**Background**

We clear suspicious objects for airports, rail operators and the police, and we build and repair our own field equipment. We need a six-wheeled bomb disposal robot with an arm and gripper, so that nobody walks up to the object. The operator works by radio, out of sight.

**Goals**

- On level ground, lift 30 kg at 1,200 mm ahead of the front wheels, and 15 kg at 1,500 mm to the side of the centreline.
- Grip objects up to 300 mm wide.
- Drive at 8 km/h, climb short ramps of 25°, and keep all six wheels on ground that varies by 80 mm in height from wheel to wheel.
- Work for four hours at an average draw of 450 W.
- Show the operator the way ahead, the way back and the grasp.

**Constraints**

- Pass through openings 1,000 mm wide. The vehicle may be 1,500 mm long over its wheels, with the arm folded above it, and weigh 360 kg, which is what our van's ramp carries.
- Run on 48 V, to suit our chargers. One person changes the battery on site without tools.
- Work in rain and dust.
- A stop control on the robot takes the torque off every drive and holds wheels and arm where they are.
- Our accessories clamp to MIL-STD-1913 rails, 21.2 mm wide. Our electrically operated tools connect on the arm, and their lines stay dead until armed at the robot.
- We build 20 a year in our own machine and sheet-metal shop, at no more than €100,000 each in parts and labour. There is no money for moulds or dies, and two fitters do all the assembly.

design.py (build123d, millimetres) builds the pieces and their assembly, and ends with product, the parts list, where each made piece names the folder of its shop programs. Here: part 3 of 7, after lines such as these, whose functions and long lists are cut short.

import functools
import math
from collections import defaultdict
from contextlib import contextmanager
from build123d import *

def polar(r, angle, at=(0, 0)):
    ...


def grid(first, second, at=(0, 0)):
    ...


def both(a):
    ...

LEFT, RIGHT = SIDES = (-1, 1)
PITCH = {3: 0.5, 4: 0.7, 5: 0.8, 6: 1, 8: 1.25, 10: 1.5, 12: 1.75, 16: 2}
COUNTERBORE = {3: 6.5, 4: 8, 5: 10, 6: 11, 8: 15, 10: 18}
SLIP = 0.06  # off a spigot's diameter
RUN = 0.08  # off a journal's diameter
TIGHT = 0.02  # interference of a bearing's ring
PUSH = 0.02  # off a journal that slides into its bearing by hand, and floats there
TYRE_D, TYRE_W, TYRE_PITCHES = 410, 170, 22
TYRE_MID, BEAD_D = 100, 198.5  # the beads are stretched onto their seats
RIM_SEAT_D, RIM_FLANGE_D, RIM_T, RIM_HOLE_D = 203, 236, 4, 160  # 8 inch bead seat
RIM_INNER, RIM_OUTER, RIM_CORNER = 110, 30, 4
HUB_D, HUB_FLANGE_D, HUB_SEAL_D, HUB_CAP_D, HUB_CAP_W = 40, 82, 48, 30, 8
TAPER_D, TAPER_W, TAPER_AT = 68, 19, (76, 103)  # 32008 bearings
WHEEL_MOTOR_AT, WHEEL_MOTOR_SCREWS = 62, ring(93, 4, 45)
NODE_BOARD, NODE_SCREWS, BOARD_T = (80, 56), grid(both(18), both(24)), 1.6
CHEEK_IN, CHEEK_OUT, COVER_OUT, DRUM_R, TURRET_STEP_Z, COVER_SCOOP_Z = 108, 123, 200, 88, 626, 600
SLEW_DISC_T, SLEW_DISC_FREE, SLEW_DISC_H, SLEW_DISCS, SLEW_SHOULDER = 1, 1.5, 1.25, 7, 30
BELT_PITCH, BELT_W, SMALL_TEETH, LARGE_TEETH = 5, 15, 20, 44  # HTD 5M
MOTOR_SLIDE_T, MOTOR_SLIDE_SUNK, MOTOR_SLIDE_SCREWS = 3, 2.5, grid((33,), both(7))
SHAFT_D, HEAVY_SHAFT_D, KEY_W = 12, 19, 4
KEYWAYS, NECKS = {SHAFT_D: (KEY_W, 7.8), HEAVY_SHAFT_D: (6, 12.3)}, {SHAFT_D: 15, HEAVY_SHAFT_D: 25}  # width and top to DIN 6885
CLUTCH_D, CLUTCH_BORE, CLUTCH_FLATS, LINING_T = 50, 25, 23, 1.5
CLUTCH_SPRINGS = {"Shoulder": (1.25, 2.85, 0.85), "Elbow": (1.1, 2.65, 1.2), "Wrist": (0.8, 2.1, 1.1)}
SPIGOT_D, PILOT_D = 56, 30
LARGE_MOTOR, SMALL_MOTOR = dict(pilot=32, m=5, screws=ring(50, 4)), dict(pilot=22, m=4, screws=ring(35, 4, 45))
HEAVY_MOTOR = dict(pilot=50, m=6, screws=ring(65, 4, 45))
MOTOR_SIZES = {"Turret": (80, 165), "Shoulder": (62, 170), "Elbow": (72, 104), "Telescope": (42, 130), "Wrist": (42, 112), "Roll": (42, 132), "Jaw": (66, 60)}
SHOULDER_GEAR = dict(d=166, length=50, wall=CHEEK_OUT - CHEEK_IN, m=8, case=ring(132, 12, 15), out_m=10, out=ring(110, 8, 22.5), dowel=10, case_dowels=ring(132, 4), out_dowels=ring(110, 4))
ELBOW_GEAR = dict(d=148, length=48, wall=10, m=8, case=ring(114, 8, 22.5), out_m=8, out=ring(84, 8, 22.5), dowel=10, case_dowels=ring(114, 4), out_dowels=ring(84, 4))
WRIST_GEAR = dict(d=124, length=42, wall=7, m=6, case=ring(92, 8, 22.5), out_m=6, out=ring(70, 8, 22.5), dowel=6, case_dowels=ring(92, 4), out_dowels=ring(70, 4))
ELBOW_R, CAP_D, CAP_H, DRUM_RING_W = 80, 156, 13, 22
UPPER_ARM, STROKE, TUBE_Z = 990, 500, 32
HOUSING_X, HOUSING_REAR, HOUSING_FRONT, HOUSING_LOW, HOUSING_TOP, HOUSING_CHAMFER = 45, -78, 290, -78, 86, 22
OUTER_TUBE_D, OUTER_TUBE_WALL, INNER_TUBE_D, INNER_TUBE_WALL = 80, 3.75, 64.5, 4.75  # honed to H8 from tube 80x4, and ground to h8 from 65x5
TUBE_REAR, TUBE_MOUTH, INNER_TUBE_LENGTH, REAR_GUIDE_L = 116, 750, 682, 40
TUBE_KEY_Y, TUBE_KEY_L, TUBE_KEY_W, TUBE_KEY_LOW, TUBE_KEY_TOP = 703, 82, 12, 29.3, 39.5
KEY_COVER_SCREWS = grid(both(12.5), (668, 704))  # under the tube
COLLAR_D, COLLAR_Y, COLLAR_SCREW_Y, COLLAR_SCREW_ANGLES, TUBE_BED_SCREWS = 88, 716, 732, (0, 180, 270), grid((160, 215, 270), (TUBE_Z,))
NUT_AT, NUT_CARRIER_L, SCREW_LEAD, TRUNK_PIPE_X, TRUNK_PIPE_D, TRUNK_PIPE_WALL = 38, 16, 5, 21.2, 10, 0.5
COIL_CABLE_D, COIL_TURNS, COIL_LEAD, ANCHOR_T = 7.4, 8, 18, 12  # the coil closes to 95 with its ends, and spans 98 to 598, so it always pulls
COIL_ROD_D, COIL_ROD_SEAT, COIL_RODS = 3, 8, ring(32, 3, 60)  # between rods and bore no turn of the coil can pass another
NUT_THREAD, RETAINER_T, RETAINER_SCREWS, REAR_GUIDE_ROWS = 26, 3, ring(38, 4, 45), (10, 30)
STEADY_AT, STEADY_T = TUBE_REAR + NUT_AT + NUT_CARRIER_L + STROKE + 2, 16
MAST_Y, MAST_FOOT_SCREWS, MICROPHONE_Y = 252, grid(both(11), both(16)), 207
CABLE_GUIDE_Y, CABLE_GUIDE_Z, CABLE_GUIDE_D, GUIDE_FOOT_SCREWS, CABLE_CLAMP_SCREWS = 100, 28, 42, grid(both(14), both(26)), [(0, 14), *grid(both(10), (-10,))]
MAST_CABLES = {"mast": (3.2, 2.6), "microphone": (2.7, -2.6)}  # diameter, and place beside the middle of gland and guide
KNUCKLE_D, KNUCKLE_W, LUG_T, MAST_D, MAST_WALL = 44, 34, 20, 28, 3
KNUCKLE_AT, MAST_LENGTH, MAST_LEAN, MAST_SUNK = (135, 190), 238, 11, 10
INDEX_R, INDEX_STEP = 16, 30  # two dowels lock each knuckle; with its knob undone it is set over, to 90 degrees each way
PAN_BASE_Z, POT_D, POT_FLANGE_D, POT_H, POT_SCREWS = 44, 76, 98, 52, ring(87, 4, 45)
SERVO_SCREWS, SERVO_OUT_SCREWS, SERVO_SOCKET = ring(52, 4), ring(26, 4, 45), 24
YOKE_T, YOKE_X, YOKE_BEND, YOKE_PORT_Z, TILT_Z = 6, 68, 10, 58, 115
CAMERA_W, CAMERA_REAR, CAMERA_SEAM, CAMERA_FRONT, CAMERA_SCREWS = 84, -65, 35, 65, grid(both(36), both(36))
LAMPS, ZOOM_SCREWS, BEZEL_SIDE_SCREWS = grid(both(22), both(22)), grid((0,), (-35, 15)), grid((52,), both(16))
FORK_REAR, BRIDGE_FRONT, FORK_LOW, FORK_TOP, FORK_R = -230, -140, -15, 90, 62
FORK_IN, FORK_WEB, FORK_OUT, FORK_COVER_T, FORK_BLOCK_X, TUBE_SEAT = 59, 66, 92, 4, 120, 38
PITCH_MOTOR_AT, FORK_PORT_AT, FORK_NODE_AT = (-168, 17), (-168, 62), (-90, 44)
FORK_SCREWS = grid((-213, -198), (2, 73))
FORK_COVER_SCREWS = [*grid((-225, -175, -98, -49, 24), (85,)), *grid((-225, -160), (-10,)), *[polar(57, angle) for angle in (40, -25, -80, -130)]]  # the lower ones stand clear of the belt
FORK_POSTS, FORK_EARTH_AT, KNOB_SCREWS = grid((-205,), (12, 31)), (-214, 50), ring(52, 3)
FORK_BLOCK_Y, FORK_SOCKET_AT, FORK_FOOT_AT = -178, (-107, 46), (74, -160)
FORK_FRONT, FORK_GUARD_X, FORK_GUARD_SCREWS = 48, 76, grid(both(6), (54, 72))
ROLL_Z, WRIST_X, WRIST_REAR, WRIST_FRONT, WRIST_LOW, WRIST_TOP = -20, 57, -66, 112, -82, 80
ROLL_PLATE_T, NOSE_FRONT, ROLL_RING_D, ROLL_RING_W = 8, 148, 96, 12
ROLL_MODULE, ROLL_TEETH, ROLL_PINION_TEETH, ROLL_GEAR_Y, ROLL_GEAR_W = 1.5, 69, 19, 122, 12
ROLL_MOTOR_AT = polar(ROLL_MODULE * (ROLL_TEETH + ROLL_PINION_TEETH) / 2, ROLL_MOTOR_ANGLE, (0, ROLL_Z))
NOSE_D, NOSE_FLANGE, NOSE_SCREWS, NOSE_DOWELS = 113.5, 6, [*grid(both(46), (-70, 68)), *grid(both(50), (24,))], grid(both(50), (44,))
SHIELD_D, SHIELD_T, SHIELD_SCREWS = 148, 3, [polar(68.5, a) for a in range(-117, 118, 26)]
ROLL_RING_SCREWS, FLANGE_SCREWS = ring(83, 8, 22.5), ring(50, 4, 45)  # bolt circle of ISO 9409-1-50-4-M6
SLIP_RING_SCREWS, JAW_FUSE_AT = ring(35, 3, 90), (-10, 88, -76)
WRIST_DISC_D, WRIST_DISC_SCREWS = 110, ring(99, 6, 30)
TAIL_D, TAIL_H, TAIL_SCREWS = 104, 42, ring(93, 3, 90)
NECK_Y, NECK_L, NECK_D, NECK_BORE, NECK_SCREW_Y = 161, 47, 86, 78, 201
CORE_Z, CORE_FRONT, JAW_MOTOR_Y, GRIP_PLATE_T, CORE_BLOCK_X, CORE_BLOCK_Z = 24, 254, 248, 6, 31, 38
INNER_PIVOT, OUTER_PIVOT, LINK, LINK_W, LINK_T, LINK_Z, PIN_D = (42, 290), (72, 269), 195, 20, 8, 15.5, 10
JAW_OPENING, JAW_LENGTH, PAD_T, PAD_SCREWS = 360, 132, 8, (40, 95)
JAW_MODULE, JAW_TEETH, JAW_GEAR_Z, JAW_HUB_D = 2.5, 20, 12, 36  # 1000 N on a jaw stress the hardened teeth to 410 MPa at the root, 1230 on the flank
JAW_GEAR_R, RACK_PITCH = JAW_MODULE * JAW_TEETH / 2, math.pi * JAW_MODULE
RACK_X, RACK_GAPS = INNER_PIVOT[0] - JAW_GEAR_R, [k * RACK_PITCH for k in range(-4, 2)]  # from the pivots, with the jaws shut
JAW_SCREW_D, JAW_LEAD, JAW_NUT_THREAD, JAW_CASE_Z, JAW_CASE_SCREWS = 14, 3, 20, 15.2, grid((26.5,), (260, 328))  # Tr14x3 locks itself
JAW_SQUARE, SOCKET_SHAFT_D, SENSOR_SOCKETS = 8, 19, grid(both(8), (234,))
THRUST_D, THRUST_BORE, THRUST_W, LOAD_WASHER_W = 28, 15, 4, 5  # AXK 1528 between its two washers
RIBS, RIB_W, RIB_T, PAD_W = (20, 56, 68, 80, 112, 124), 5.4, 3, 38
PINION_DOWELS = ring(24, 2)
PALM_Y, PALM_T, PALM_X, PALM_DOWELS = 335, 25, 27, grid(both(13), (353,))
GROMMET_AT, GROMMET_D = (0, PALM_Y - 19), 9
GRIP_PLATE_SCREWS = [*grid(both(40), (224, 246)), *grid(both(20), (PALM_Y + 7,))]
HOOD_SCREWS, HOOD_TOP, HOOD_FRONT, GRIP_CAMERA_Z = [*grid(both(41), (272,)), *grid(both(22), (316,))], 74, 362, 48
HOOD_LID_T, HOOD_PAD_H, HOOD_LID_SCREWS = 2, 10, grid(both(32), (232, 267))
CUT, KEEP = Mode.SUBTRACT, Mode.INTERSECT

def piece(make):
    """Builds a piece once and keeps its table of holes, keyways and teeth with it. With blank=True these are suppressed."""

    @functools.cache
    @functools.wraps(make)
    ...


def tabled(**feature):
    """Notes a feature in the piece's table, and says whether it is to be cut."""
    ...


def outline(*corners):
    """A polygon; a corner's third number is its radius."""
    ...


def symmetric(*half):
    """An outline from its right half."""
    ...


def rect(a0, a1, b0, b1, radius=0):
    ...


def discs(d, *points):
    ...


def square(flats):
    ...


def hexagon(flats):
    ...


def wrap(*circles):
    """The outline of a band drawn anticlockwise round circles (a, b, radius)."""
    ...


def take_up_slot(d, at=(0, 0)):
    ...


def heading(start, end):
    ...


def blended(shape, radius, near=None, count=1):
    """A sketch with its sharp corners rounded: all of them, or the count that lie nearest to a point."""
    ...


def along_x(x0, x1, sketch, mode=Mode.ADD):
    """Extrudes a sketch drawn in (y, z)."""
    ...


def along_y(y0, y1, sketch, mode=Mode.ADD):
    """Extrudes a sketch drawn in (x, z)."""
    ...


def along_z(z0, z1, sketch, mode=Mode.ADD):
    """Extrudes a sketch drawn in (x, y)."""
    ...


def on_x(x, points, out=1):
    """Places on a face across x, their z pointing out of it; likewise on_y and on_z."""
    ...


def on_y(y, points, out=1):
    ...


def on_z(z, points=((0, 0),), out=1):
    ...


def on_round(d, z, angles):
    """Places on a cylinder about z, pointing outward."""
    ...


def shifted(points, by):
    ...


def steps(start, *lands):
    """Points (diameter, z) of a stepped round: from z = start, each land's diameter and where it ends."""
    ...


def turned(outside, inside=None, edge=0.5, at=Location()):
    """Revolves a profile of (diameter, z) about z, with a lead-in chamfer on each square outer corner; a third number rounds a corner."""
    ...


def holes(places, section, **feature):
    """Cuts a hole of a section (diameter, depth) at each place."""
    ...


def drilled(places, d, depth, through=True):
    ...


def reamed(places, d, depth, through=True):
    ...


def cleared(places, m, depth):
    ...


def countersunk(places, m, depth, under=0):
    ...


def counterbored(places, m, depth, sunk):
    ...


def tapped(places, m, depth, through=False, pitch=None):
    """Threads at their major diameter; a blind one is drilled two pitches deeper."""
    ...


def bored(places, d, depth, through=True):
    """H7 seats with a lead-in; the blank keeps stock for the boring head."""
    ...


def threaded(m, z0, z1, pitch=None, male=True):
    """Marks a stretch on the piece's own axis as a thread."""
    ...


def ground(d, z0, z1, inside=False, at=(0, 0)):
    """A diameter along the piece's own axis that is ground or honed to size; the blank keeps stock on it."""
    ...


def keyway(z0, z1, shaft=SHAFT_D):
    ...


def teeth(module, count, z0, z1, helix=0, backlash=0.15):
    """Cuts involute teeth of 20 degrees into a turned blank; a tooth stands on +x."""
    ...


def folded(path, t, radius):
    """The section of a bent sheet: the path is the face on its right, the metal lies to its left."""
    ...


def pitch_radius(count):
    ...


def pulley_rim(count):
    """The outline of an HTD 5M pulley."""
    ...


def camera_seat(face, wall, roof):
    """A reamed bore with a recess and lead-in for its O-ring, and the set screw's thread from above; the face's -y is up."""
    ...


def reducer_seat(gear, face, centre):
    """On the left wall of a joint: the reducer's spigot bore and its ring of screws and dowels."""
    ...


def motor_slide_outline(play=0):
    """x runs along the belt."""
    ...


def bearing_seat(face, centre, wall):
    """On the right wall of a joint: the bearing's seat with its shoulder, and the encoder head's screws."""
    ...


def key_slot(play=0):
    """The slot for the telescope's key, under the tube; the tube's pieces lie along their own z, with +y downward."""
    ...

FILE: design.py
GUIDE_SCREW_ANGLES, ANCHOR_SCREW_ANGLES, TUBE_END_SCREWS = (30, 150, 270), (90, 210, 330), (INNER_TUBE_LENGTH - 23, INNER_TUBE_LENGTH - 9)
TUBE_END_AT = [(FORK_REAR + TUBE_SEAT - INNER_TUBE_LENGTH + z, TUBE_Z) for z in TUBE_END_SCREWS]
KEYWAY_SPAN = (TUBE_KEY_Y - TUBE_REAR - STROKE - TUBE_KEY_L / 2 - 1, TUBE_MOUTH + 10.5 - TUBE_REAR)


def rear_guide_screws(d):
    return [at for z in REAR_GUIDE_ROWS for at in on_round(d, z, GUIDE_SCREW_ANGLES)]


@piece
def make_sliding_tube():
    with BuildPart() as tube:
        along_z(0, INNER_TUBE_LENGTH, discs(ground(INNER_TUBE_D, 0, INNER_TUBE_LENGTH)) - discs(INNER_TUBE_D - 2 * INNER_TUBE_WALL))
        along_y(TUBE_KEY_LOW, INNER_TUBE_D, rect(*both(TUBE_KEY_W / 2), *KEYWAY_SPAN, 3.2), CUT)
        tapped(rear_guide_screws(INNER_TUBE_D), 4, INNER_TUBE_WALL + 0.5, True)
        for z, angles in ((NUT_AT + NUT_CARRIER_L / 2, GUIDE_SCREW_ANGLES), (INNER_TUBE_LENGTH - ANCHOR_T / 2, ANCHOR_SCREW_ANGLES)):
            countersunk(on_round(INNER_TUBE_D, z, angles), 4, INNER_TUBE_WALL + 0.5, 0.5)
        for z in TUBE_END_SCREWS:
            tapped(on_round(INNER_TUBE_D, z, (0, 180)), 5, INNER_TUBE_WALL + 0.5, True)
    return tube.part


GUIDE_D = OUTER_TUBE_D - 2 * OUTER_TUBE_WALL


@piece
def make_rear_guide():  # both guides run greased
    with BuildPart() as guide:
        turned(steps(0, (GUIDE_D - 0.3, REAR_GUIDE_L)), steps(0, (INNER_TUBE_D + 0.1, REAR_GUIDE_L)))
        along_y(0, GUIDE_D, rect(-1.6, 1.6, 0, REAR_GUIDE_L), CUT)  # slit, so that warmth widens only its wall
        countersunk(rear_guide_screws(GUIDE_D), 4, 4, 0.5)
    return guide.part


@piece
def make_front_guide():  # its rear end stops the stroke
    start = TUBE_REAR + REAR_GUIDE_L + STROKE
    with BuildPart() as guide:
        turned(steps(start, (GUIDE_D - 0.1, TUBE_MOUTH), (OUTER_TUBE_D - 1, TUBE_MOUTH + 3)), steps(start, (INNER_TUBE_D + 0.25, TUBE_MOUTH + 3)))
        along_y(TUBE_KEY_LOW, OUTER_TUBE_D, key_slot(), CUT)
        drilled(on_round(GUIDE_D, COLLAR_SCREW_Y, COLLAR_SCREW_ANGLES), 4.2, 4)  # the tips of the collar's screws pin it
        drilled(on_y(GUIDE_D / 2, KEY_COVER_SCREWS), 4.5, 8.5)
    return guide.part


@piece
def make_tube_key():
    with BuildPart() as key:
        along_y(TUBE_KEY_LOW + 0.1, TUBE_KEY_TOP, key_slot(RUN))
    return key.part


@piece
def make_key_cover():  # backs the key behind the collar
    with BuildPart() as cover:
        along_y(34, COLLAR_D / 2, rect(-19, 19, TUBE_KEY_Y - TUBE_KEY_L / 2 - 5, COLLAR_Y, 3))
        along_z(TUBE_REAR, TUBE_MOUTH, discs(OUTER_TUBE_D) + rect(-20, 20, 0, 36), CUT)
        countersunk(on_y(COLLAR_D / 2, KEY_COVER_SCREWS), 4, 8)
    return cover.part


@piece
def make_wiper():  # its tongue wipes the keyway
    with BuildPart() as wiper:
        along_z(0, 4, discs(OUTER_TUBE_D) - (discs(INNER_TUBE_D) - rect(*both(TUBE_KEY_W / 2), TUBE_KEY_LOW, INNER_TUBE_D)))
    return wiper.part


@piece
def make_tube_collar():
    start, end = COLLAR_Y, UPPER_ARM + FORK_REAR - 1
    with BuildPart() as collar:
        turned(steps(start, (COLLAR_D, end)), steps(start, (OUTER_TUBE_D + 0.2, TUBE_MOUTH + 7), (INNER_TUBE_D + 3, end)), edge=0.8)
        countersunk(on_round(COLLAR_D, COLLAR_SCREW_Y, COLLAR_SCREW_ANGLES), 4, 4.5, 0.5)
    return collar.part


@piece
def make_nut_carrier():
    with BuildPart() as carrier:
        turned(steps(0, (INNER_TUBE_D - 2 * INNER_TUBE_WALL - 0.3, NUT_CARRIER_L)))
        tapped(on_z(NUT_CARRIER_L), NUT_THREAD, NUT_CARRIER_L, True, 1.5)
        drilled(on_z(NUT_CARRIER_L, [(TRUNK_PIPE_X, 0)]), TRUNK_PIPE_D + 0.4, NUT_CARRIER_L)
        drilled(on_z(NUT_CARRIER_L, COIL_RODS), COIL_ROD_D + 0.1, COIL_ROD_SEAT, False)
        tapped(on_round(INNER_TUBE_D - 2 * INNER_TUBE_WALL, NUT_CARRIER_L / 2, GUIDE_SCREW_ANGLES), 4, 9)
    return carrier.part


@piece
def make_trunk_pipe():  # leads the trunk past the lead screw
    with BuildPart() as pipe:
        along_z(TUBE_REAR - 8, STEADY_AT + STEADY_T / 2, discs(TRUNK_PIPE_D) - discs(TRUNK_PIPE_D - 2 * TRUNK_PIPE_WALL))
    return pipe.part


@piece
def make_screw_steady():  # carries the tips of lead screw and pipe inside the sliding tube
    with BuildPart() as steady:
        turned(steps(0, (INNER_TUBE_D - 2 * INNER_TUBE_WALL - 0.6, STEADY_T)), edge=1)
        drilled(on_z(0, out=-1), 16.5, 10, False)
        drilled(on_z(0, [(TRUNK_PIPE_X, 0)], -1), TRUNK_PIPE_D + 0.1, STEADY_T)
        drilled(on_z(0, COIL_RODS, -1), COIL_ROD_D + 1, STEADY_T)
    return steady.part


@piece
def make_coil_anchor():  # holds the coiled cable's front end in the sliding tube's mouth
    bore = INNER_TUBE_D - 2 * INNER_TUBE_WALL
    with BuildPart() as anchor:
        turned(steps(0, (bore - 0.3, ANCHOR_T)))
        for side in SIDES:
            along_z(0, 6.5, Pos(side * bore / 2, 0) * rect(-1.5, 1.5, -12, 12), CUT)  # clears the tips of the fork's screws
        drilled(on_z(ANCHOR_T, [(0, -TRUNK_PIPE_X)]), TRUNK_PIPE_D + 0.1, ANCHOR_T)
        drilled(on_z(0, COIL_RODS, -1), COIL_ROD_D + 0.1, COIL_ROD_SEAT + 1, False)
        tapped(on_round(bore, ANCHOR_T / 2, ANCHOR_SCREW_ANGLES), 4, 9)
    return anchor.part


@piece
def make_coil_rod():  # guides the coiled cable from inside
    with BuildPart() as rod:
        along_z(NUT_AT + NUT_CARRIER_L - COIL_ROD_SEAT, INNER_TUBE_LENGTH - ANCHOR_T + COIL_ROD_SEAT, discs(COIL_ROD_D))
    return rod.part


# ---------------------------------------------------------------- Mast and main camera


def index_dowels(way, at=(0, 0)):
    """They lie across the knuckle from the mast's tube, which leaves it upward (1) or downward (-1)."""
    return [polar(INDEX_R, a - 90 * way - MAST_LEAN, at) for a in both(INDEX_STEP)]


@piece
def make_mast_bracket():
    x, z = KNUCKLE_AT
    with BuildPart() as bracket:
        arm = outline((-20, HOUSING_TOP), (20, HOUSING_TOP), (20, HOUSING_TOP + 12, 10), (x - 62, z - 78, 60), (x + 9, z - 10), (x - 9, z + 10), (x - 74, z - 53, 34), (-20, HOUSING_TOP + 28, 14))
        along_y(*both(LUG_T / 2), blended(arm + discs(KNUCKLE_D, KNUCKLE_AT), 9.5, KNUCKLE_AT, 2))
        along_z(HOUSING_TOP, HOUSING_TOP + 8, rect(-20, 20, -24, 24))
        knee = (x - 69, z - 64, 6.5)
        for side in SIDES:
            along_y(side * (LUG_T / 2 - 4), side * LUG_T / 2, wrap((26, HOUSING_TOP + 27, 6.5), knee) + wrap(knee, (x - 24, z - 23, 6.5)), CUT)
        tapped(on_y(LUG_T / 2, [KNUCKLE_AT]), 10, LUG_T, True)
        reamed(on_y(LUG_T / 2, index_dowels(1, KNUCKLE_AT)), 5, LUG_T)
        cleared(on_z(HOUSING_TOP, MAST_FOOT_SCREWS, -1), 5, 8)
    return bracket.part


@piece
def make_mast_knuckle():
    with BuildPart() as knuckle:
        turned(steps(-KNUCKLE_W / 2, (KNUCKLE_D, KNUCKLE_W / 2)), steps(-KNUCKLE_W / 2, (10.5, KNUCKLE_W / 2)), edge=1)
        along_x(KNUCKLE_D / 2 - MAST_SUNK, KNUCKLE_D / 2, discs(MAST_D + 0.2), CUT)
        drilled(on_z(KNUCKLE_W / 2, [polar(INDEX_R, a) for a in range(60, 301, INDEX_STEP)]), 5.2, 7, False)
    return knuckle.part


@piece
def make_mast_tube():
    end = KNUCKLE_D / 2 - MAST_SUNK
    with BuildPart() as tube:
        along_z(end, MAST_LENGTH - end, discs(MAST_D) - discs(MAST_D - 2 * MAST_WALL))
    return tube.part


@piece
def make_pan_base():
    with BuildPart() as base:
        along_z(PAN_BASE_Z - 10, PAN_BASE_Z, discs(POT_FLANGE_D))
        along_y(*both(LUG_T / 2), rect(*both(KNUCKLE_D / 2), 0, PAN_BASE_Z - 10) + discs(KNUCKLE_D))
        tapped(on_y(LUG_T / 2, [(0, 0)]), 10, LUG_T, True)
        reamed(on_y(LUG_T / 2, index_dowels(-1)), 5, LUG_T)
        cleared(on_z(PAN_BASE_Z, POT_SCREWS), 4, 10)
        drilled(on_z(PAN_BASE_Z, [(0, -SERVO_SOCKET)]), 10, 10)
    return base.part


@piece
def make_servo_pot():
    with BuildPart() as pot:
        turned([(POT_FLANGE_D, 0), (POT_FLANGE_D, 6), (POT_D, 6), (POT_D, POT_H - 14), (POT_D - 8, POT_H - 10), (POT_D - 8, POT_H)], steps(0, (62, POT_H - 4), (38, POT_H)))
        tapped(on_z(0, POT_SCREWS, -1), 4, 6, True)
        countersunk(on_z(POT_H, SERVO_SCREWS), 3, 4)
    return pot.part

@piece
def make_camera_yoke():
    out = YOKE_X + YOKE_T
    with BuildPart() as yoke:
        along_y(*both(POT_FLANGE_D / 2), folded([(-POT_D / 2, 0), (out - 34, 0), (out, 34), (out, TILT_Z + POT_FLANGE_D / 2)], YOKE_T, YOKE_BEND))
        along_z(0, 50, rect(-60, 90, -60, 60) - rect(0, 90, -28, 28) - discs(POT_D) + discs(10), CUT)
        along_x(YOKE_X, out, rect(-60, 60, 50, 200) - rect(-28, 28, 50, TILT_Z) - discs(POT_FLANGE_D, (0, TILT_Z)) + discs(10, (0, TILT_Z - SERVO_SOCKET)) + discs(GROMMET_D, (0, YOKE_PORT_Z)), CUT)
        tapped(on_z(0, SERVO_OUT_SCREWS, -1), 4, YOKE_T, True)
        cleared(on_x(out, shifted(POT_SCREWS, (0, TILT_Z))), 4, YOKE_T)
    return yoke.part


@piece
def make_camera_case():
    half = CAMERA_W / 2
    with BuildPart() as case:
        along_y(CAMERA_REAR, CAMERA_SEAM, rect(-half, half, -half, half, 3))
        along_y(CAMERA_REAR + 4, CAMERA_SEAM, rect(-38, 35, -38, 38, 18), CUT)
        tapped(on_y(CAMERA_SEAM, CAMERA_SCREWS), 3, 8)
        tapped(on_x(half, SERVO_OUT_SCREWS), 4, 7, True)
        drilled(on_x(half, [(0, 0)]), 14, 7)
        countersunk(on_z(-half, ZOOM_SCREWS, -1), 3, 4)
    return case.part


@piece
def make_camera_bezel():
    half = CAMERA_W / 2
    with BuildPart() as bezel:
        along_y(CAMERA_SEAM, CAMERA_FRONT, rect(-half, half, -half, half, 3) - discs(30))
        along_y(CAMERA_SEAM, CAMERA_FRONT - 6, rect(-32.5, 32.5, -35, 35, 12), CUT)
        along_y(CAMERA_FRONT - 3, CAMERA_FRONT, discs(38), CUT)
        drilled(on_y(CAMERA_FRONT, LAMPS), 14, 6)
        for side in SIDES:
            along_z(half - 3, half, rect(side * 3, side * 29, 47, 57, 3.2), CUT)
            tapped(on_x(side * half, BEZEL_SIDE_SCREWS, side), 3, 6)
        counterbored(on_y(CAMERA_FRONT, CAMERA_SCREWS), 3, CAMERA_FRONT - CAMERA_SEAM, 6)
    return bezel.part


@piece
def make_cable_guide():
    r = CABLE_GUIDE_D / 2
    with BuildPart() as guide:
        along_z(0, 6, rect(-20, 20, -38, 38, 6))
        along_x(0, 8, symmetric((r + 8, 0), (r + 8, 6), (r, 6, 6.5), (r, CABLE_GUIDE_Z)) + discs(2 * r, (0, CABLE_GUIDE_Z)))
        tapped(on_x(8, shifted(CABLE_CLAMP_SCREWS, (0, CABLE_GUIDE_Z))), 4, 8, True)
        cleared(on_z(0, GUIDE_FOOT_SCREWS, -1), 5, 6)
    return guide.part


@piece
def make_cable_clamp():
    with BuildPart() as clamp:
        along_x(-8, 0, discs(CABLE_GUIDE_D))
        for d, z in MAST_CABLES.values():
            along_x(-d, 0, rect(*both(CABLE_GUIDE_D), z - 1.7, z + 1.7), CUT)
        cleared(on_x(0, CABLE_CLAMP_SCREWS), 4, 8)
    return clamp.part


# ---------------------------------------------------------------- Fork and wrist


@piece
def make_fork_bridge():
    with BuildPart() as bridge:
        along_x(*both(FORK_IN), rect(FORK_REAR, BRIDGE_FRONT, FORK_LOW, FORK_TOP, 5) - rect(FORK_REAR + TUBE_SEAT + 1.3, BRIDGE_FRONT - 4, FORK_LOW + 6, FORK_TOP - 6, 10))
        along_y(FORK_REAR, FORK_REAR + TUBE_SEAT + 8, discs(INNER_TUBE_D - 14, (0, TUBE_Z)), CUT)
        bored(on_y(FORK_REAR, [(0, TUBE_Z)], -1), INNER_TUBE_D + 0.1, TUBE_SEAT, False)
        for side in SIDES:
            tapped(on_x(side * FORK_IN, FORK_SCREWS, side), 6, 16)
            counterbored(on_x(side * FORK_IN, TUBE_END_AT, side), 5, 27, 15.5)
    return bridge.part


def fork_outline(inset=0):
    r = FORK_R - inset
    arm = outline((FORK_REAR + inset, FORK_LOW + inset), (-128 - 2.5 * inset, FORK_LOW + inset), (-30, -37 + inset / 2), (FORK_FRONT - inset, 0), (FORK_FRONT - inset, FORK_TOP - inset), (FORK_REAR + inset, FORK_TOP - inset))
    return blended(arm + discs(2 * r), 6.5 if inset else 5)


@piece
def make_fork_cheek(side):
    web = FORK_WEB - FORK_IN
    with BuildPart() as cheek:
        along_x(side * FORK_IN, side * FORK_OUT, fork_outline() - (discs(24, FORK_PORT_AT) if side == LEFT else wrap((*FORK_PORT_AT, 12), (*PITCH_MOTOR_AT, 12))))
        along_x(side * FORK_WEB, side * FORK_OUT, fork_outline(8), CUT)
        if side == LEFT:
            reducer_seat(WRIST_GEAR, FORK_WEB, (0, 0))
            belt_line = Pos(*PITCH_MOTOR_AT) * Rot(0, 0, heading(PITCH_MOTOR_AT, (0, 0)))
            along_x(-FORK_WEB, MOTOR_SLIDE_SUNK - FORK_WEB, belt_line * motor_slide_outline(0.2), CUT)
            along_x(-FORK_WEB, -FORK_IN, belt_line * take_up_slot(MOTOR_SIZES["Wrist"][0] + 0.4), CUT)
            tapped(on_x(MOTOR_SLIDE_SUNK - FORK_WEB, [tuple((belt_line * Pos(*at)).position)[:2] for at in MOTOR_SLIDE_SCREWS], -1), 4, web - MOTOR_SLIDE_SUNK, True)
        else:
            along_x(FORK_WEB, FORK_IN + 15, discs(81))
            bearing_seat(FORK_IN, (0, 0), 15)
            tapped(on_x(FORK_IN, shifted(NODE_SCREWS, FORK_NODE_AT), -1), 3, web, True)
        countersunk(on_x(side * FORK_WEB, FORK_SCREWS, side), 6, web)
        drilled(on_x(side * FORK_IN, TUBE_END_AT, -side), COUNTERBORE[5], web)
        tapped(on_x(side * FORK_OUT, FORK_COVER_SCREWS, side), 3, 8)
        tapped(on_y(FORK_FRONT, shifted(FORK_GUARD_SCREWS, (side * FORK_GUARD_X, 0))), 4, 8, True)
        tapped(on_z(FORK_LOW, [(side * FORK_FOOT_AT[0], FORK_FOOT_AT[1])], -1), 5, 8, True)
    return cheek.part


@piece
def make_fork_cover(side):
    face = FORK_OUT + FORK_COVER_T
    with BuildPart() as cover:
        along_x(FORK_OUT, face, fork_outline())
        along_x(face, face + 4, discs(84))
        chamfer(cover.edges().group_by(Axis.X)[-1], 3)
        along_x(face, FORK_BLOCK_X, rect(FORK_REAR, FORK_BLOCK_Y, FORK_LOW + 12, FORK_TOP - 12, 8))
        chamfer(cover.edges().group_by(Axis.X)[-1], 4)
        along_x(face - 1.5, face, outline((FORK_BLOCK_Y, 2, 5), (-125, 2, 5), (-110, 22, 5), (-48, 22, 5), (-48, 76, 5), (FORK_BLOCK_Y, 76, 5)), CUT)
        along_x(FORK_BLOCK_X - 2, FORK_BLOCK_X, rect(FORK_REAR + 9, FORK_BLOCK_Y - 9, 60, 71, 3.2), CUT)
        along_x(FORK_OUT, FORK_BLOCK_X - 4.5, rect(FORK_REAR + 8, FORK_BLOCK_Y - 10, 3, 58, 6.5), CUT)  # room for the solder ends
        along_x(FORK_OUT, face + 4, discs(42), CUT)
        if side == LEFT:
            mirror(about=Plane.YZ, mode=Mode.REPLACE)
        cleared(on_x(side * FORK_OUT, FORK_COVER_SCREWS, -side), 3, FORK_COVER_T)
        tapped(on_x(side * (face + 4), KNOB_SCREWS, side), 3, 8, True)
        if side == LEFT:
            tapped(on_x(-FORK_BLOCK_X, FORK_POSTS, -1), 8, 4.5, True)
            tapped(on_x(-FORK_BLOCK_X, [FORK_EARTH_AT], -1), 4, 4.5, True)
            tapped(on_y(FORK_BLOCK_Y, [FORK_SOCKET_AT]), 16, 12, True, 1.5)
    return cover.part


@piece
def make_fork_guard():
    with BuildPart() as guard:
        along_y(FORK_FRONT, FORK_FRONT + 5, rect(-13, 13, 45, 86, 3))
        cleared(on_y(FORK_FRONT + 5, FORK_GUARD_SCREWS), 4, 5)
    return guard.part


@piece
def make_clutch_cap():
    with BuildPart() as cap:
        along_z(0, 12, blended(discs(46) + discs(14, *KNOB_SCREWS), 4.5))
        along_z(12, 16, discs(30))
        along_z(0, 10, discs(40), CUT)
        counterbored(on_z(12, KNOB_SCREWS), 3, 12, 8)
    return cap.part


def wrist_section():
    return symmetric((WRIST_X - 10, WRIST_LOW, 4), (WRIST_X, WRIST_LOW + 10, 4), (WRIST_X, WRIST_TOP - 10, 4), (WRIST_X - 10, WRIST_TOP, 4))


@piece
def make_wrist_body():
    floor = FORK_IN - WRIST_GEAR["length"]
    with BuildPart() as body:
        along_y(WRIST_REAR, WRIST_FRONT, wrist_section())
        along_x(*both(WRIST_X), outline((WRIST_REAR, 56), (-46, WRIST_TOP), (WRIST_REAR, WRIST_TOP)), CUT)
        along_x(-WRIST_X, -floor, discs(WRIST_GEAR["d"] + 2), CUT)
        along_x(-WRIST_X, SHIELD_T + 1 - WRIST_X, discs(SHIELD_D + 1), CUT)
        along_x(8 - floor, WRIST_X, discs(88), CUT)
        along_y(68, WRIST_FRONT, symmetric((40, -76, 10), (43, 74, 14)), CUT)
        along_y(14, 70, rect(8 - floor, 36, -76, 74, 14), CUT)
        drilled(on_y(14, [ROLL_MOTOR_AT]), MOTOR_SIZES["Roll"][0] + 2, 64, False)
        along_y(14, 70, discs(MOTOR_SIZES["Roll"][0] + 3, ROLL_MOTOR_AT), CUT)
        bored(on_x(WRIST_X, [(0, 0)]), WRIST_DISC_D, 7, False)
        bored(on_x(-floor, [(0, 0)], -1), PILOT_D, 8)
        cleared(on_x(-floor, WRIST_GEAR["out"], -1), WRIST_GEAR["out_m"], 8)
        reamed(on_x(-floor, WRIST_GEAR["out_dowels"], -1), WRIST_GEAR["dowel"], 8)
        tapped(on_x(SHIELD_T + 1 - WRIST_X, SHIELD_SCREWS, -1), 4, 7)
        reamed(on_y(WRIST_FRONT, NOSE_DOWELS), 6, 11, False)
        for at in WRIST_DISC_SCREWS:
            tapped(on_x(WRIST_X - 7, [at]), 5, 11, at[1] > ROLL_MOTOR_AT[1])
        tapped(on_y(WRIST_FRONT, NOSE_SCREWS), 5, 12.5)
        tapped(on_y(WRIST_REAR, shifted(TAIL_SCREWS, (0, ROLL_Z)), -1), 4, 8)
        drilled(on_y(WRIST_REAR, [(10, -10)], -1), 24, 32, False)
    return body.part


@piece
def make_wrist_tail():
    with BuildPart() as tail:
        turned([(TAIL_D, 0), (TAIL_D, TAIL_H, 3), (0, TAIL_H)], [(82, 0), (82, TAIL_H - 3), (0, TAIL_H - 3)], edge=0)
        counterbored(on_z(TAIL_H, TAIL_SCREWS), 4, TAIL_H, 28)
    return tail.part


@piece
def make_roll_plate():
    face = WRIST_FRONT + ROLL_PLATE_T
    with BuildPart() as plate:
        along_y(WRIST_FRONT, face, wrist_section() - discs(23, (0, ROLL_Z)))
        bored(on_y(face, [ROLL_MOTOR_AT]), SMALL_MOTOR["pilot"], ROLL_PLATE_T)
        countersunk(on_y(face, shifted(SMALL_MOTOR["screws"], ROLL_MOTOR_AT)), 4, ROLL_PLATE_T)
        tapped(on_y(face, shifted(SLIP_RING_SCREWS, (0, ROLL_Z))), 3, ROLL_PLATE_T, True)
        cleared(on_y(face, NOSE_SCREWS), 5, ROLL_PLATE_T)
        reamed(on_y(face, NOSE_DOWELS), 6, ROLL_PLATE_T)
    return plate.part


@piece
def make_wrist_nose():
    back, seat = WRIST_FRONT + ROLL_PLATE_T, ROLL_GEAR_Y + ROLL_GEAR_W + 0.3
    with BuildPart() as nose:
        along_y(back, back + NOSE_FLANGE, wrist_section())
        along_y(back, NOSE_FRONT, blended(discs(NOSE_D, (0, ROLL_Z)) + rect(-40, 40, -20, 64, 21), 6.5))
        along_y(back, NOSE_FRONT, discs(66, (0, ROLL_Z)), CUT)
        along_y(back, back + 16, discs(ROLL_MODULE * (ROLL_TEETH + 2) + 2, (0, ROLL_Z)), CUT)
        along_y(back, seat, discs(35, ROLL_MOTOR_AT), CUT)
        bored(on_y(seat, [ROLL_MOTOR_AT], -1), 16 - TIGHT, 11, False)  # the pinion's outer bearing
        cleared(on_y(back, NOSE_SCREWS, -1), 5, NOSE_FLANGE)
        reamed(on_y(back, NOSE_DOWELS, -1), 6, NOSE_FLANGE)
        tapped(on_y(NOSE_FRONT, shifted(ROLL_RING_SCREWS, (0, ROLL_Z))), 5, 12, True)
    return nose.part


@piece
def make_wrist_shield():  # shuts the gap round the reducer
    with BuildPart() as shield:
        along_x(1 - WRIST_X, SHIELD_T + 1 - WRIST_X, (discs(SHIELD_D) & rect(WRIST_REAR, WRIST_FRONT, WRIST_LOW, WRIST_TOP)) - discs(WRIST_GEAR["d"] + 0.6))
        cleared(on_x(1 - WRIST_X, SHIELD_SCREWS, -1), 4, SHIELD_T)
    return shield.part


@piece
def make_roll_gear():
    length = NOSE_FRONT - ROLL_GEAR_Y
    with BuildPart() as gear:
        turned(steps(0, (ROLL_MODULE * (ROLL_TEETH + 2), ROLL_GEAR_W), (63, length), (28 - SLIP, length + 4)), steps(0, (20, length + 4)), edge=0)
        counterbored(on_z(0, FLANGE_SCREWS, -1), 6, length, 12)
        teeth(ROLL_MODULE, ROLL_TEETH, 0, ROLL_GEAR_W)
    return gear.part


# ---------------------------------------------------------------- Gripper

NECK_SCREW_ANGLES = range(0, 360, 30)
AXIAL = on_y(0, [(0, 0)])[0]  # lays a turned piece's z along y


@piece
def make_gripper_neck():
    with BuildPart() as neck:
        turned(steps(-4, (28 - SLIP, 0), (NECK_D, NECK_L)), steps(-4, (22, 9), (NECK_BORE, NECK_L)))
        tapped(on_z(0, FLANGE_SCREWS, -1), 6, 9, True)
        cleared(on_round(NECK_D, NECK_SCREW_Y - NECK_Y, NECK_SCREW_ANGLES), 5, 4.5)
    return neck.part


@piece
def make_gripper_core():
    rim = NECK_Y + NECK_L
    with BuildPart() as core:
        along_y(rim - 14, rim, discs(NECK_BORE - SLIP))
        along_z(*both(CORE_Z), symmetric((43, rim), (52, 240), (48, CORE_FRONT)))
        along_y(rim, CORE_FRONT, rect(*both(CORE_BLOCK_X), *both(CORE_BLOCK_Z)))
        along_y(rim - 14, JAW_MOTOR_Y, discs(MOTOR_SIZES["Jaw"][0] + 1), CUT)
        along_z(CORE_Z, CORE_BLOCK_Z, wrap(*[(*at, 7) for at in SENSOR_SOCKETS]), CUT)  # cable way
        bored(on_y(CORE_FRONT, [(0, 0)]), LARGE_MOTOR["pilot"], CORE_FRONT - JAW_MOTOR_Y)
        countersunk(on_y(CORE_FRONT, LARGE_MOTOR["screws"]), LARGE_MOTOR["m"], CORE_FRONT - JAW_MOTOR_Y)
        tapped([AXIAL * p for p in on_round(NECK_BORE, NECK_SCREW_Y, NECK_SCREW_ANGLES)], 5, 6, True)
        for side in SIDES:
            tapped(on_z(side * CORE_Z, GRIP_PLATE_SCREWS[:4], side), 6, 12)
    return core.part


def pivots():
    return [(side * x, y) for x, y in (INNER_PIVOT, OUTER_PIVOT) for side in SIDES]


@piece
def make_gripper_plate():
    with BuildPart() as plate:
        along_z(0, GRIP_PLATE_T, symmetric((43, NECK_Y + NECK_L + 0.5), (88, 262, 14), (82, 284, 10), (48, 308, 10), (PALM_X + 1, PALM_Y, 10), (PALM_X + 1, PALM_Y + PALM_T, 4)))
        along_z(0, GRIP_PLATE_T, rect(*both(CORE_BLOCK_X + 0.3), NECK_Y, CORE_FRONT + 0.3), CUT)
        reamed(on_z(GRIP_PLATE_T, PALM_DOWELS), 6, GRIP_PLATE_T)
        reamed(on_z(GRIP_PLATE_T, pivots()), PIN_D, GRIP_PLATE_T)
        countersunk(on_z(GRIP_PLATE_T, GRIP_PLATE_SCREWS), 6, GRIP_PLATE_T)
        tapped(on_z(GRIP_PLATE_T, HOOD_SCREWS), 4, GRIP_PLATE_T, True)
        drilled(on_z(GRIP_PLATE_T, [GROMMET_AT]), GROMMET_D, GRIP_PLATE_T)
    return plate.part


@piece
def make_palm_block():
    stack = 3 * THRUST_W + LOAD_WASHER_W
    with BuildPart() as palm:
        along_z(*both(CORE_Z), rect(*both(PALM_X), PALM_Y, PALM_Y + PALM_T))
        along_y(PALM_Y, PALM_Y + stack, discs(THRUST_D + 1) + rect(-4, 4, 0, 22, 3.5), CUT)  # thrust bearings and load washer, and a way for its lead
        bored(on_y(PALM_Y + stack, [(0, 0)], -1), THRUST_BORE + 2 - TIGHT, 6, False)
        for side in SIDES:
            tapped(on_z(side * CORE_Z, GRIP_PLATE_SCREWS[4:], side), 6, 11.5)
            reamed(on_z(side * CORE_Z, PALM_DOWELS, side), 6, 8.5, False)
    return palm.part


@piece
def make_jaw_case():  # two of these close round rack and pinions and keep their grease
    inner, outer = pivots()[:2], pivots()[2:]
    with BuildPart() as case:
        along_z(0, JAW_CASE_Z, blended(rect(-32, 32, CORE_FRONT, PALM_Y, 1) + wrap(*[(*at, LINK_W / 2) for at in outer], *[(*at, JAW_GEAR_R + 6) for at in inner[::-1]]), 3.2))
        along_z(0, JAW_GEAR_Z + 0.2, rect(*both(RACK_X + 3), INNER_PIVOT[1] + RACK_GAPS[0] - 0.3, PALM_Y - 4, 4.5) + discs(2 * JAW_GEAR_R + 6.5, *inner), CUT)
        along_z(0, JAW_SCREW_D / 2 + 0.5, rect(*both(JAW_SCREW_D / 2 + 0.5), CORE_FRONT, PALM_Y), CUT)
        bored(on_z(JAW_GEAR_Z + 0.2, inner, -1), JAW_HUB_D + 0.2, 3)
        drilled(on_z(JAW_CASE_Z, outer), PIN_D + 0.1, JAW_CASE_Z)
        countersunk(on_z(JAW_CASE_Z, JAW_CASE_SCREWS), 4, JAW_CASE_Z)
        tapped(on_z(0, [(-x, y) for x, y in JAW_CASE_SCREWS], -1), 4, 11)
    return case.part


@piece
def make_jaw_rack():
    root, tip, backlash = RACK_X - 1.25 * JAW_MODULE, RACK_X + JAW_MODULE, 0.15
    gap = [(x, RACK_PITCH / 4 + backlash / 2 + (x - RACK_X) * math.tan(math.radians(20))) for x in (root, tip)]
    with BuildPart() as rack:
        along_z(*both(JAW_GEAR_Z), rect(*both(tip), RACK_GAPS[0], RACK_GAPS[-1]))
        for side in SIDES:
            if tabled(kind="rack", module=JAW_MODULE, pitch_line=side * RACK_X, span=(RACK_GAPS[0], RACK_GAPS[-1]), backlash=backlash):
                for y in RACK_GAPS:
                    along_z(*both(JAW_GEAR_Z), outline(*[(side * x, y - half) for x, half in gap], *[(side * x, y + half) for x, half in gap[::-1]]), CUT)
        tapped(on_y(RACK_GAPS[-1], [(0, 0)]), JAW_NUT_THREAD, RACK_GAPS[-1] - RACK_GAPS[0], True, 1.5)
    return rack.part


@piece
def make_jaw_pinion():
    with BuildPart() as pinion:
        turned(steps(-LINK_Z, (JAW_HUB_D, -JAW_GEAR_Z), (JAW_MODULE * (JAW_TEETH + 2), JAW_GEAR_Z), (JAW_HUB_D, LINK_Z)), steps(-LINK_Z, (ground(PIN_D, *both(LINK_Z), True), LINK_Z)), edge=0)
        for at in PINION_DOWELS:
            drilled(on_z(LINK_Z, [at]), ground(6, *both(LINK_Z), True, at), 2 * LINK_Z)
        teeth(JAW_MODULE, JAW_TEETH, *both(JAW_GEAR_Z))
    return pinion.part


@piece
def make_thrust_collar():
    with BuildPart() as collar:
        turned(steps(0, (THRUST_BORE - RUN, THRUST_W), (THRUST_D, 2 * THRUST_W), (THRUST_BORE - RUN, 3 * THRUST_W + LOAD_WASHER_W + 5.5)), edge=0.3)
        tapped(on_z(0, out=-1), 10, 14)
    return collar.part


@piece
def make_link_spacer():
    with BuildPart() as spacer:
        turned(steps(-LINK_Z, (14, LINK_Z)))
        tapped(on_z(LINK_Z), 5, 2 * LINK_Z, True)
    return spacer.part


@piece
def make_link(driven):
    with BuildPart() as link:
        along_z(0, LINK_T, wrap((0, 0, LINK_W / 2), (0, LINK, LINK_W / 2)))
        if driven:
            along_z(0, LINK_T, wrap((0, 0, JAW_HUB_D / 2), (0, 70, LINK_W / 2 - 1)))
            reamed(on_z(LINK_T, PINION_DOWELS), 6, LINK_T)
        reamed(on_z(LINK_T, grid((0,), (0, LINK))), PIN_D, LINK_T)
        countersunk(on_z(LINK_T, [(0, LINK / 2)]), 5, LINK_T)
    return link.part


JAW_Z, JAW_FACE = LINK_Z - 0.5, PAD_T - INNER_PIVOT[0]
JAW_HEEL = (OUTER_PIVOT[0] - INNER_PIVOT[0], OUTER_PIVOT[1] - INNER_PIVOT[1])


@piece
def make_jaw():
    with BuildPart() as jaw:
        along_z(*both(JAW_Z), outline((JAW_FACE, 8), (-14, 2, 7), (-8, -12, 8), (36, -40, 11), (48, -18, 11), (JAW_FACE + 12, JAW_LENGTH, 4), (JAW_FACE, JAW_LENGTH)))
        reamed(on_z(JAW_Z, [(0, 0), JAW_HEEL]), PIN_D, 2 * JAW_Z)
        drilled(on_z(JAW_Z, [(-8, 60), (-18, 112)]), 6, 2 * JAW_Z)  # sockets for feelers and tools
        tapped(on_x(JAW_FACE, grid(PAD_SCREWS, (0,)), -1), 5, 11)
    return jaw.part


@piece
def make_jaw_pad():
    face = JAW_FACE - PAD_T + RIB_T / 2
    with BuildPart() as pad:
        along_x(face, JAW_FACE, rect(8, JAW_LENGTH + 4, *both(PAD_W / 2), 3))
        for y in RIBS:
            along_x(face, face + RIB_T / 2, rect(y - RIB_W / 2 - 0.1, y + RIB_W / 2 + 0.1, *both(PAD_W)), CUT)
        countersunk(on_x(face, grid(PAD_SCREWS, (0,)), -1), 5, JAW_FACE - face)
    return pad.part


@piece
def make_jaw_rib():
    with BuildPart() as rib:
        along_x(0, RIB_T, rect(*both(RIB_W / 2), *both(PAD_W / 2)))
    return rib.part


@piece
def make_link_pin(grip):
    with BuildPart() as pin:
        turned(steps(-grip - 3.5, (PIN_D - 0.04, -grip - 1.2), (8, -grip - 0.1), (PIN_D - 0.04, 0), (14, 2)), edge=0.3)  # groove to DIN 6799
    return pin.part


@piece
def make_gripper_hood():
    low = CORE_Z + GRIP_PLATE_T
    with BuildPart() as hood:
        along_z(low, HOOD_TOP, rect(-47, 47, 222, 280, 7))
        chamfer(hood.edges().group_by(Axis.Z)[-1], 4)
        along_z(low, HOOD_TOP - 8, symmetric((38, 275), (38, 280), (29, 280, 5), (29, 322), (20, HOOD_FRONT)))
        along_z(low, HOOD_TOP - 11, symmetric((41, 226, 6.5), (41, 264, 6.5), (16, 264), (16, HOOD_FRONT - 14, 3.5)), CUT)
        along_z(low, CORE_BLOCK_Z + 0.1, rect(*both(CORE_BLOCK_X + 0.2), 220, 230), CUT)
        along_z(low, HOOD_TOP, rect(-27, 27, 232, 262, 6.5), CUT)
        tapped(on_z(HOOD_TOP, HOOD_LID_SCREWS), 3, 6)
        camera_seat(on_y(HOOD_FRONT, [(0, GRIP_CAMERA_Z)])[0], 14, HOOD_TOP - 8 - GRIP_CAMERA_Z)
        counterbored(on_z(HOOD_TOP, HOOD_SCREWS), 4, HOOD_TOP - low, 20)
    return hood.part


@piece
def make_hood_lid():
    with BuildPart() as lid:
        along_z(HOOD_TOP, HOOD_TOP + HOOD_LID_T, rect(-36.5, 36.5, 227.5, 271.5, 4))
        along_z(HOOD_TOP, HOOD_TOP + HOOD_PAD_H, rect(-28, 28, 231, 268, 4))
        chamfer(lid.edges().group_by(Axis.Z)[-1], 2)
        cleared(on_z(HOOD_TOP + HOOD_LID_T, HOOD_LID_SCREWS), 3, HOOD_LID_T)
    return lid.part


# ---------------------------------------------------------------- Bought parts


@piece
def make_screw(standard, m, length):
    head, key = {3: (5.5, 2.5), 4: (7, 3), 5: (8.5, 4), 6: (10, 5), 8: (13, 6), 10: (16, 8), 12: (18, 10)}[m]
    with BuildPart() as screw:
        if standard == "ISO4762":
            top = m
            turned(steps(-length, (m, 0), (head, top)), edge=0)
        elif standard == "ISO7380":
            top, key = 0.55 * m, {3: 2, 4: 2.5, 5: 3, 6: 4, 8: 5, 10: 6}[m]
            turned([*steps(-length, (m, 0), (m * (1.9 if m < 6 else 1.75), 0.15 * m)), (0.9 * m, top)], edge=0)
        else:
            top, key = 0, {3: 2, 4: 2.5, 5: 3, 6: 4, 8: 5, 10: 6}[m]
            turned([(m, -length), (m, -0.62 * m), (2.24 * m, 0)], edge=0)
        along_z(top - 0.4 * m, top, hexagon(key), CUT)
    return screw.part


@piece
def make_ring(d, bore, width):
    """A washer, a seal or one ring of a bearing."""
    with BuildPart() as part:
        turned(steps(0, (d, width)), steps(0, (bore, width)), edge=0.3 * (width > 2))
    return part.part


@piece
def make_hub_washer():
    with BuildPart() as washer:
        turned(steps(0, (25, 3)), edge=0.3)
        countersunk(on_z(3), 5, 3)
    return washer.part


@piece
def make_nut(m, flats, height):
    with BuildPart() as nut:
        along_z(0, height, hexagon(flats) - discs(m))
    return nut.part


@piece
def make_lock_nut(m, d, width):
    with BuildPart() as nut:
        turned(steps(0, (d, width)), steps(0, (m, width)), edge=0)
        with PolarLocations(d / 2, 4):
            Box(5, 6, 3 * width, mode=CUT)
        threaded(m, 0, width, 1.5, False)
    return nut.part


@piece
def make_disc_spring(d, bore, t, height):
    with BuildPart() as spring:
        turned([(d, 0), (d, t)], [(bore, height - t), (bore, height)], edge=0)
    return spring.part


def make_clutch_spring(joint):
    t, free, squeeze = CLUTCH_SPRINGS[joint]
    return make_disc_spring(CLUTCH_D, 25.4, t, free - squeeze)


@piece
def make_spring_stack():
    """The discs face each other in turn."""
    rise = SLEW_DISC_H - SLEW_DISC_T
    with BuildPart() as stack:
        for k in range(SLEW_DISCS):
            outer, inner = k * SLEW_DISC_H + rise * (k % 2), k * SLEW_DISC_H + rise * (1 - k % 2)
            under = [(8.2, inner), (8.8, inner), (17.4, outer), (18, outer)]
            turned(under, [(across, z + SLEW_DISC_T) for across, z in under], edge=0)
    return stack.part


@piece
def make_shoulder_screw():
    with BuildPart() as screw:
        turned(steps(-SLEW_SHOULDER - 11, (6, -SLEW_SHOULDER), (7.98, 0), (13, 5.5)), edge=0.2)  # ISO 7379
        along_z(2.2, 5.5, hexagon(4), CUT)
        threaded(6, -SLEW_SHOULDER, -SLEW_SHOULDER - 11)
    return screw.part


@piece
def make_dowel(d, length):
    with BuildPart() as dowel:
        turned(steps(0, (d, length)), edge=d / 10)
    return dowel.part


@piece
def make_pull_dowel(d, length):
    with BuildPart() as dowel:
        turned(steps(0, (d + 0.015, length)), edge=d / 10)  # DIN 7979 D, m6
        tapped(on_z(length), 6, 10)
    return dowel.part


@piece
def make_spring_pin(d, length):  # ISO 8752, as it sits in its hole
    wall = lead = d / 5
    with BuildPart() as pin:
        turned([(0.9 * d, 0), (d + 0.02, lead), (d + 0.02, length - lead), (0.9 * d, length)], steps(0, (d - 2 * wall, length)), edge=0)
        along_z(0, length, rect(0, d, *both(d / 20)), CUT)
    return pin.part


@piece
def make_diamond_pin(d, length):  # its head bears on two lands, and is free along x
    land = d / 3
    with BuildPart() as pin:
        turned(steps(-length / 2, (d - 0.01, 0), (d + 0.015, length / 2)), edge=d / 10)  # head g6, shank m6
        along_z(-length / 2, 0, discs(2 * d) - symmetric((land / 2, -d / 2), (0.4 * d, 0), (land / 2, d / 2)), CUT)
        tapped(on_z(length / 2), 6, 8)
    return pin.part


@piece
def make_e_clip():
    with BuildPart() as clip:
        along_z(0, 1, discs(16) - discs(8) - outline((0, -3.3), (9, -4.5), (9, 4.5), (0, 3.3)))
    return clip.part


@piece
def make_tie_mount():
    with BuildPart() as mount:
        along_z(0, 1.2, rect(-6, 6, -5, 5, 1))
        along_y(-2, 2, rect(-4, 4, 1.2, 4) - rect(-2, 2, 1.2, 2.8))
    return mount.part


@piece
def make_standoff():
    with BuildPart() as post:
        along_z(0, 5, hexagon(5.5))
        along_z(-5, 0, discs(3))
        threaded(3, 0, -5)
        holes(on_z(5), steps(0, (3, 4.5)), kind="tap", d=3, pitch=PITCH[3], depth=4.5)
    return post.part


@piece
def make_tyre():
    r, half, bead = TYRE_D / 2, TYRE_W / 2, (RIM_INNER + RIM_OUTER) / 2 - RIM_T

    def section(*corners):
        return Plane.XZ * outline(*corners, *[(c[0], -c[1], *c[2:]) for c in reversed(corners)])

    with BuildPart() as lugs:  # one pitch of the tread: a zigzag bar, and dimpled shoulder blocks
        along_x(r - 22, r, outline((-14, -38), (4, -38), (18, -6), (18, 6), (4, 38), (-14, 38), (-1, 0)))
        for side in SIDES:
            along_x(r - 42, r, outline((-20, side * 45), (8, side * 45), (16, side * half), (-12, side * half)))
        extrude(section((r - 50, half - 8), (r - 21, half - 1), (r - 13, half - 6), (r - 4, 50), (r + 1, 20)), 30, both=True, mode=KEEP)
        along_z(-half, half, discs(TYRE_D - 0.2), KEEP)
        for side in SIDES:
            along_x(r - 13, r, outline((-12, side * 52), (3, side * 52), (6, side * 65), (-9, side * 65)), CUT)
    with BuildPart() as tyre:
        carcass = section((BEAD_D / 2, bead, RIM_CORNER), (RIM_FLANGE_D / 2 + 1, bead), (RIM_FLANGE_D / 2 + 8, half - 6, 12), (r - 58, half, 50), (r - 33, half - 8), (r - 24, half - 17), (r - 18, 48), (r - 14, 22))
        air = section((BEAD_D / 2 - 1, bead - 12), (RIM_FLANGE_D / 2 + 6, bead - 10), (r - 66, half - 10), (r - 45, half - 22), (r - 45, 42), (r - 24, 39))
        revolve(carcass - air, Axis.Z)
        add([Rot(0, 0, 360 * (k + 0.5) / TYRE_PITCHES) * lug for lug in lugs.solids() for k in range(TYRE_PITCHES)], clean=False)
    return tyre.part


@piece
def make_wheel_motor():
    with BuildPart() as motor:
        turned(steps(-120, (56, -95), (104, 0), (TAPER_D - SLIP, 2)), [(0, -120), (0, -20), *steps(-20, (30.1, -14), (19.1, 2))])
        along_z(-95, -88, rect(36.3, 43.7, -6.7, 6.7), CUT)
        tapped(on_z(0, WHEEL_MOTOR_SCREWS), 6, 12)
    return motor.part


def motor_face(d):
    return HEAVY_MOTOR if d > 75 else LARGE_MOTOR if d > 50 else SMALL_MOTOR


@piece
def make_gearmotor(d, length, neck=NECKS[SHAFT_D]):
    """Planetary gearhead, brushless motor, brake and drive in one case, with a socket in its rear face."""
    face = motor_face(d)
    with BuildPart() as motor:
        turned(steps(-length, (d, -0.8 * length), (d - 2, -0.4 * length), (d, 0), (face["pilot"] - SLIP, 2)), [(0, -length), (0, -15), (neck + 0.1, -15), (neck + 0.1, 2)])
        along_z(-length, 7 - length, rect(-6.7, 6.7, -3.7, 3.7), CUT)
        tapped(on_z(0, face["screws"]), face["m"], 12)
    return motor.part


@piece
def make_jaw_motor():
    """A flat strain wave gear and a frameless motor, with brake and drive behind them."""
    d, length = MOTOR_SIZES["Jaw"]
    with BuildPart() as motor:
        turned(steps(-length, (d - 4, -0.6 * length), (d, 0), (LARGE_MOTOR["pilot"] - SLIP, 2)), [(0, -length), (0, -15), (SOCKET_SHAFT_D + 0.1, -15), (SOCKET_SHAFT_D + 0.1, 2)])
        along_z(-length, 7 - length, rect(-6.7, 6.7, -3.7, 3.7), CUT)
        along_z(-20, -8, rect(*both(d / 2), -d, 3 - d / 2), CUT)  # the flat with the sensors' sockets
        tapped(on_z(0, LARGE_MOTOR["screws"]), LARGE_MOTOR["m"], 12)
    return motor.part


@piece
def make_jaw_screw():
    start = JAW_MOTOR_Y - 10.5
    with BuildPart() as screw:
        turned(steps(start, (10, CORE_FRONT), (JAW_SCREW_D, PALM_Y), (10, PALM_Y + 12)), edge=0.3)
        along_z(start, JAW_MOTOR_Y + 3, discs(JAW_SCREW_D) - square(JAW_SQUARE - SLIP), CUT)
        threaded(10, PALM_Y, PALM_Y + 12)
    return screw.part


@piece
def make_jaw_nut():
    with BuildPart() as nut:
        turned(steps(-36, (JAW_NUT_THREAD, 0), (23.5, 3)), steps(-36, (JAW_SCREW_D + 0.1, 3)), edge=0.3)
        threaded(JAW_NUT_THREAD, 0, -36, 1.5)
    return nut.part


@piece
def make_shaft(seat, width, d=SHAFT_D, journal=0):
    """A gearbox shaft with its key: the hub sits on a shoulder at seat, and is held by a screw in the end or by the bearing on its journal."""
    key, top = KEYWAYS[d]
    with BuildPart() as shaft:
        turned(steps(-15, (NECKS[d], seat), (d - 0.02, seat + width + journal - 0.5)), edge=0.3)
        along_z(seat + 0.2, seat + width - 0.8, rect(d / 2 - 2, top - 0.3, *both(key / 2 - 0.01)))
        if not journal:
            tapped(on_z(seat + width - 0.5), 5, 11)
    return shaft.part

@piece
def make_wheel_motor_shaft():
    """The gearhead holds it by its planet carrier. Its keyed end floats in the hub, and passes torque only."""
    with BuildPart() as shaft:
        turned(steps(-20, (30, -14), (HEAVY_SHAFT_D - PUSH, 39)))
        along_z(5, 37, rect(6, 12, -2.99, 2.99))
    return shaft.part


@piece
def make_hub_cap():
    with BuildPart() as cap:
        turned([(HUB_CAP_D + 0.2, 0), (HUB_CAP_D + 0.2, HUB_CAP_W), (0, HUB_CAP_W)], [(HUB_CAP_D - 4, 0), (HUB_CAP_D - 4, HUB_CAP_W - 2), (0, HUB_CAP_W - 2)])
    return cap.part


@piece
def make_socket_shaft():
    with BuildPart() as shaft:
        turned(steps(-15, (SOCKET_SHAFT_D, 2)), edge=0.3)
        along_z(-11, 2, square(JAW_SQUARE), CUT)
    return shaft.part


GEARS = {"Shoulder": SHOULDER_GEAR, "Elbow": ELBOW_GEAR, "Wrist": WRIST_GEAR}


@piece
def make_reducer_case(joint):
    gear = GEARS[joint]
    lands = [(gear["d"], -DRUM_RING_W), (2 * DRUM_R, 0)] if joint == "Shoulder" else [(gear["d"], 0)]  # the shoulder's flange is the left drum
    with BuildPart() as case:
        turned(steps(2 - gear["length"], *lands, (SPIGOT_D - SLIP, gear["wall"])), steps(2 - gear["length"], (gear["d"] - 26, -16), (15.1, gear["wall"])))
        tapped(on_z(0, gear["case"]), gear["m"], 12)
        reamed(on_z(0, gear["case_dowels"]), gear["dowel"], 11, False)
    return case.part


@piece
def make_reducer_output(joint):
    gear = GEARS[joint]
    with BuildPart() as output:
        turned(steps(-gear["length"] - 4, (PILOT_D - SLIP, -gear["length"]), (gear["d"] - 26.1, -16)))
        tapped(on_z(-gear["length"], gear["out"], -1), gear["out_m"], min(gear["length"] - 19, 18))
        reamed(on_z(-gear["length"], gear["out_dowels"], -1), gear["dowel"], 11, False)
    return output.part


@piece
def make_motor_pulley(flanged=True):
    with BuildPart() as pulley:
        along_z(0, 19, pulley_rim(SMALL_TEETH))
        for z in (0, 17.5) * flanged:
            along_z(z, z + 1.5, discs(35))
        along_z(0, 19, discs(SHAFT_D), CUT)
        keyway(0, 19)
    return pulley.part


@piece
def make_belt(span, driven_teeth):
    def band(off):
        return wrap((0, 0, pitch_radius(driven_teeth) + off), (span, 0, pitch_radius(SMALL_TEETH) + off))

    with BuildPart() as belt:
        along_z(0, BELT_W, band(1.1) - band(-0.57))
    return belt.part
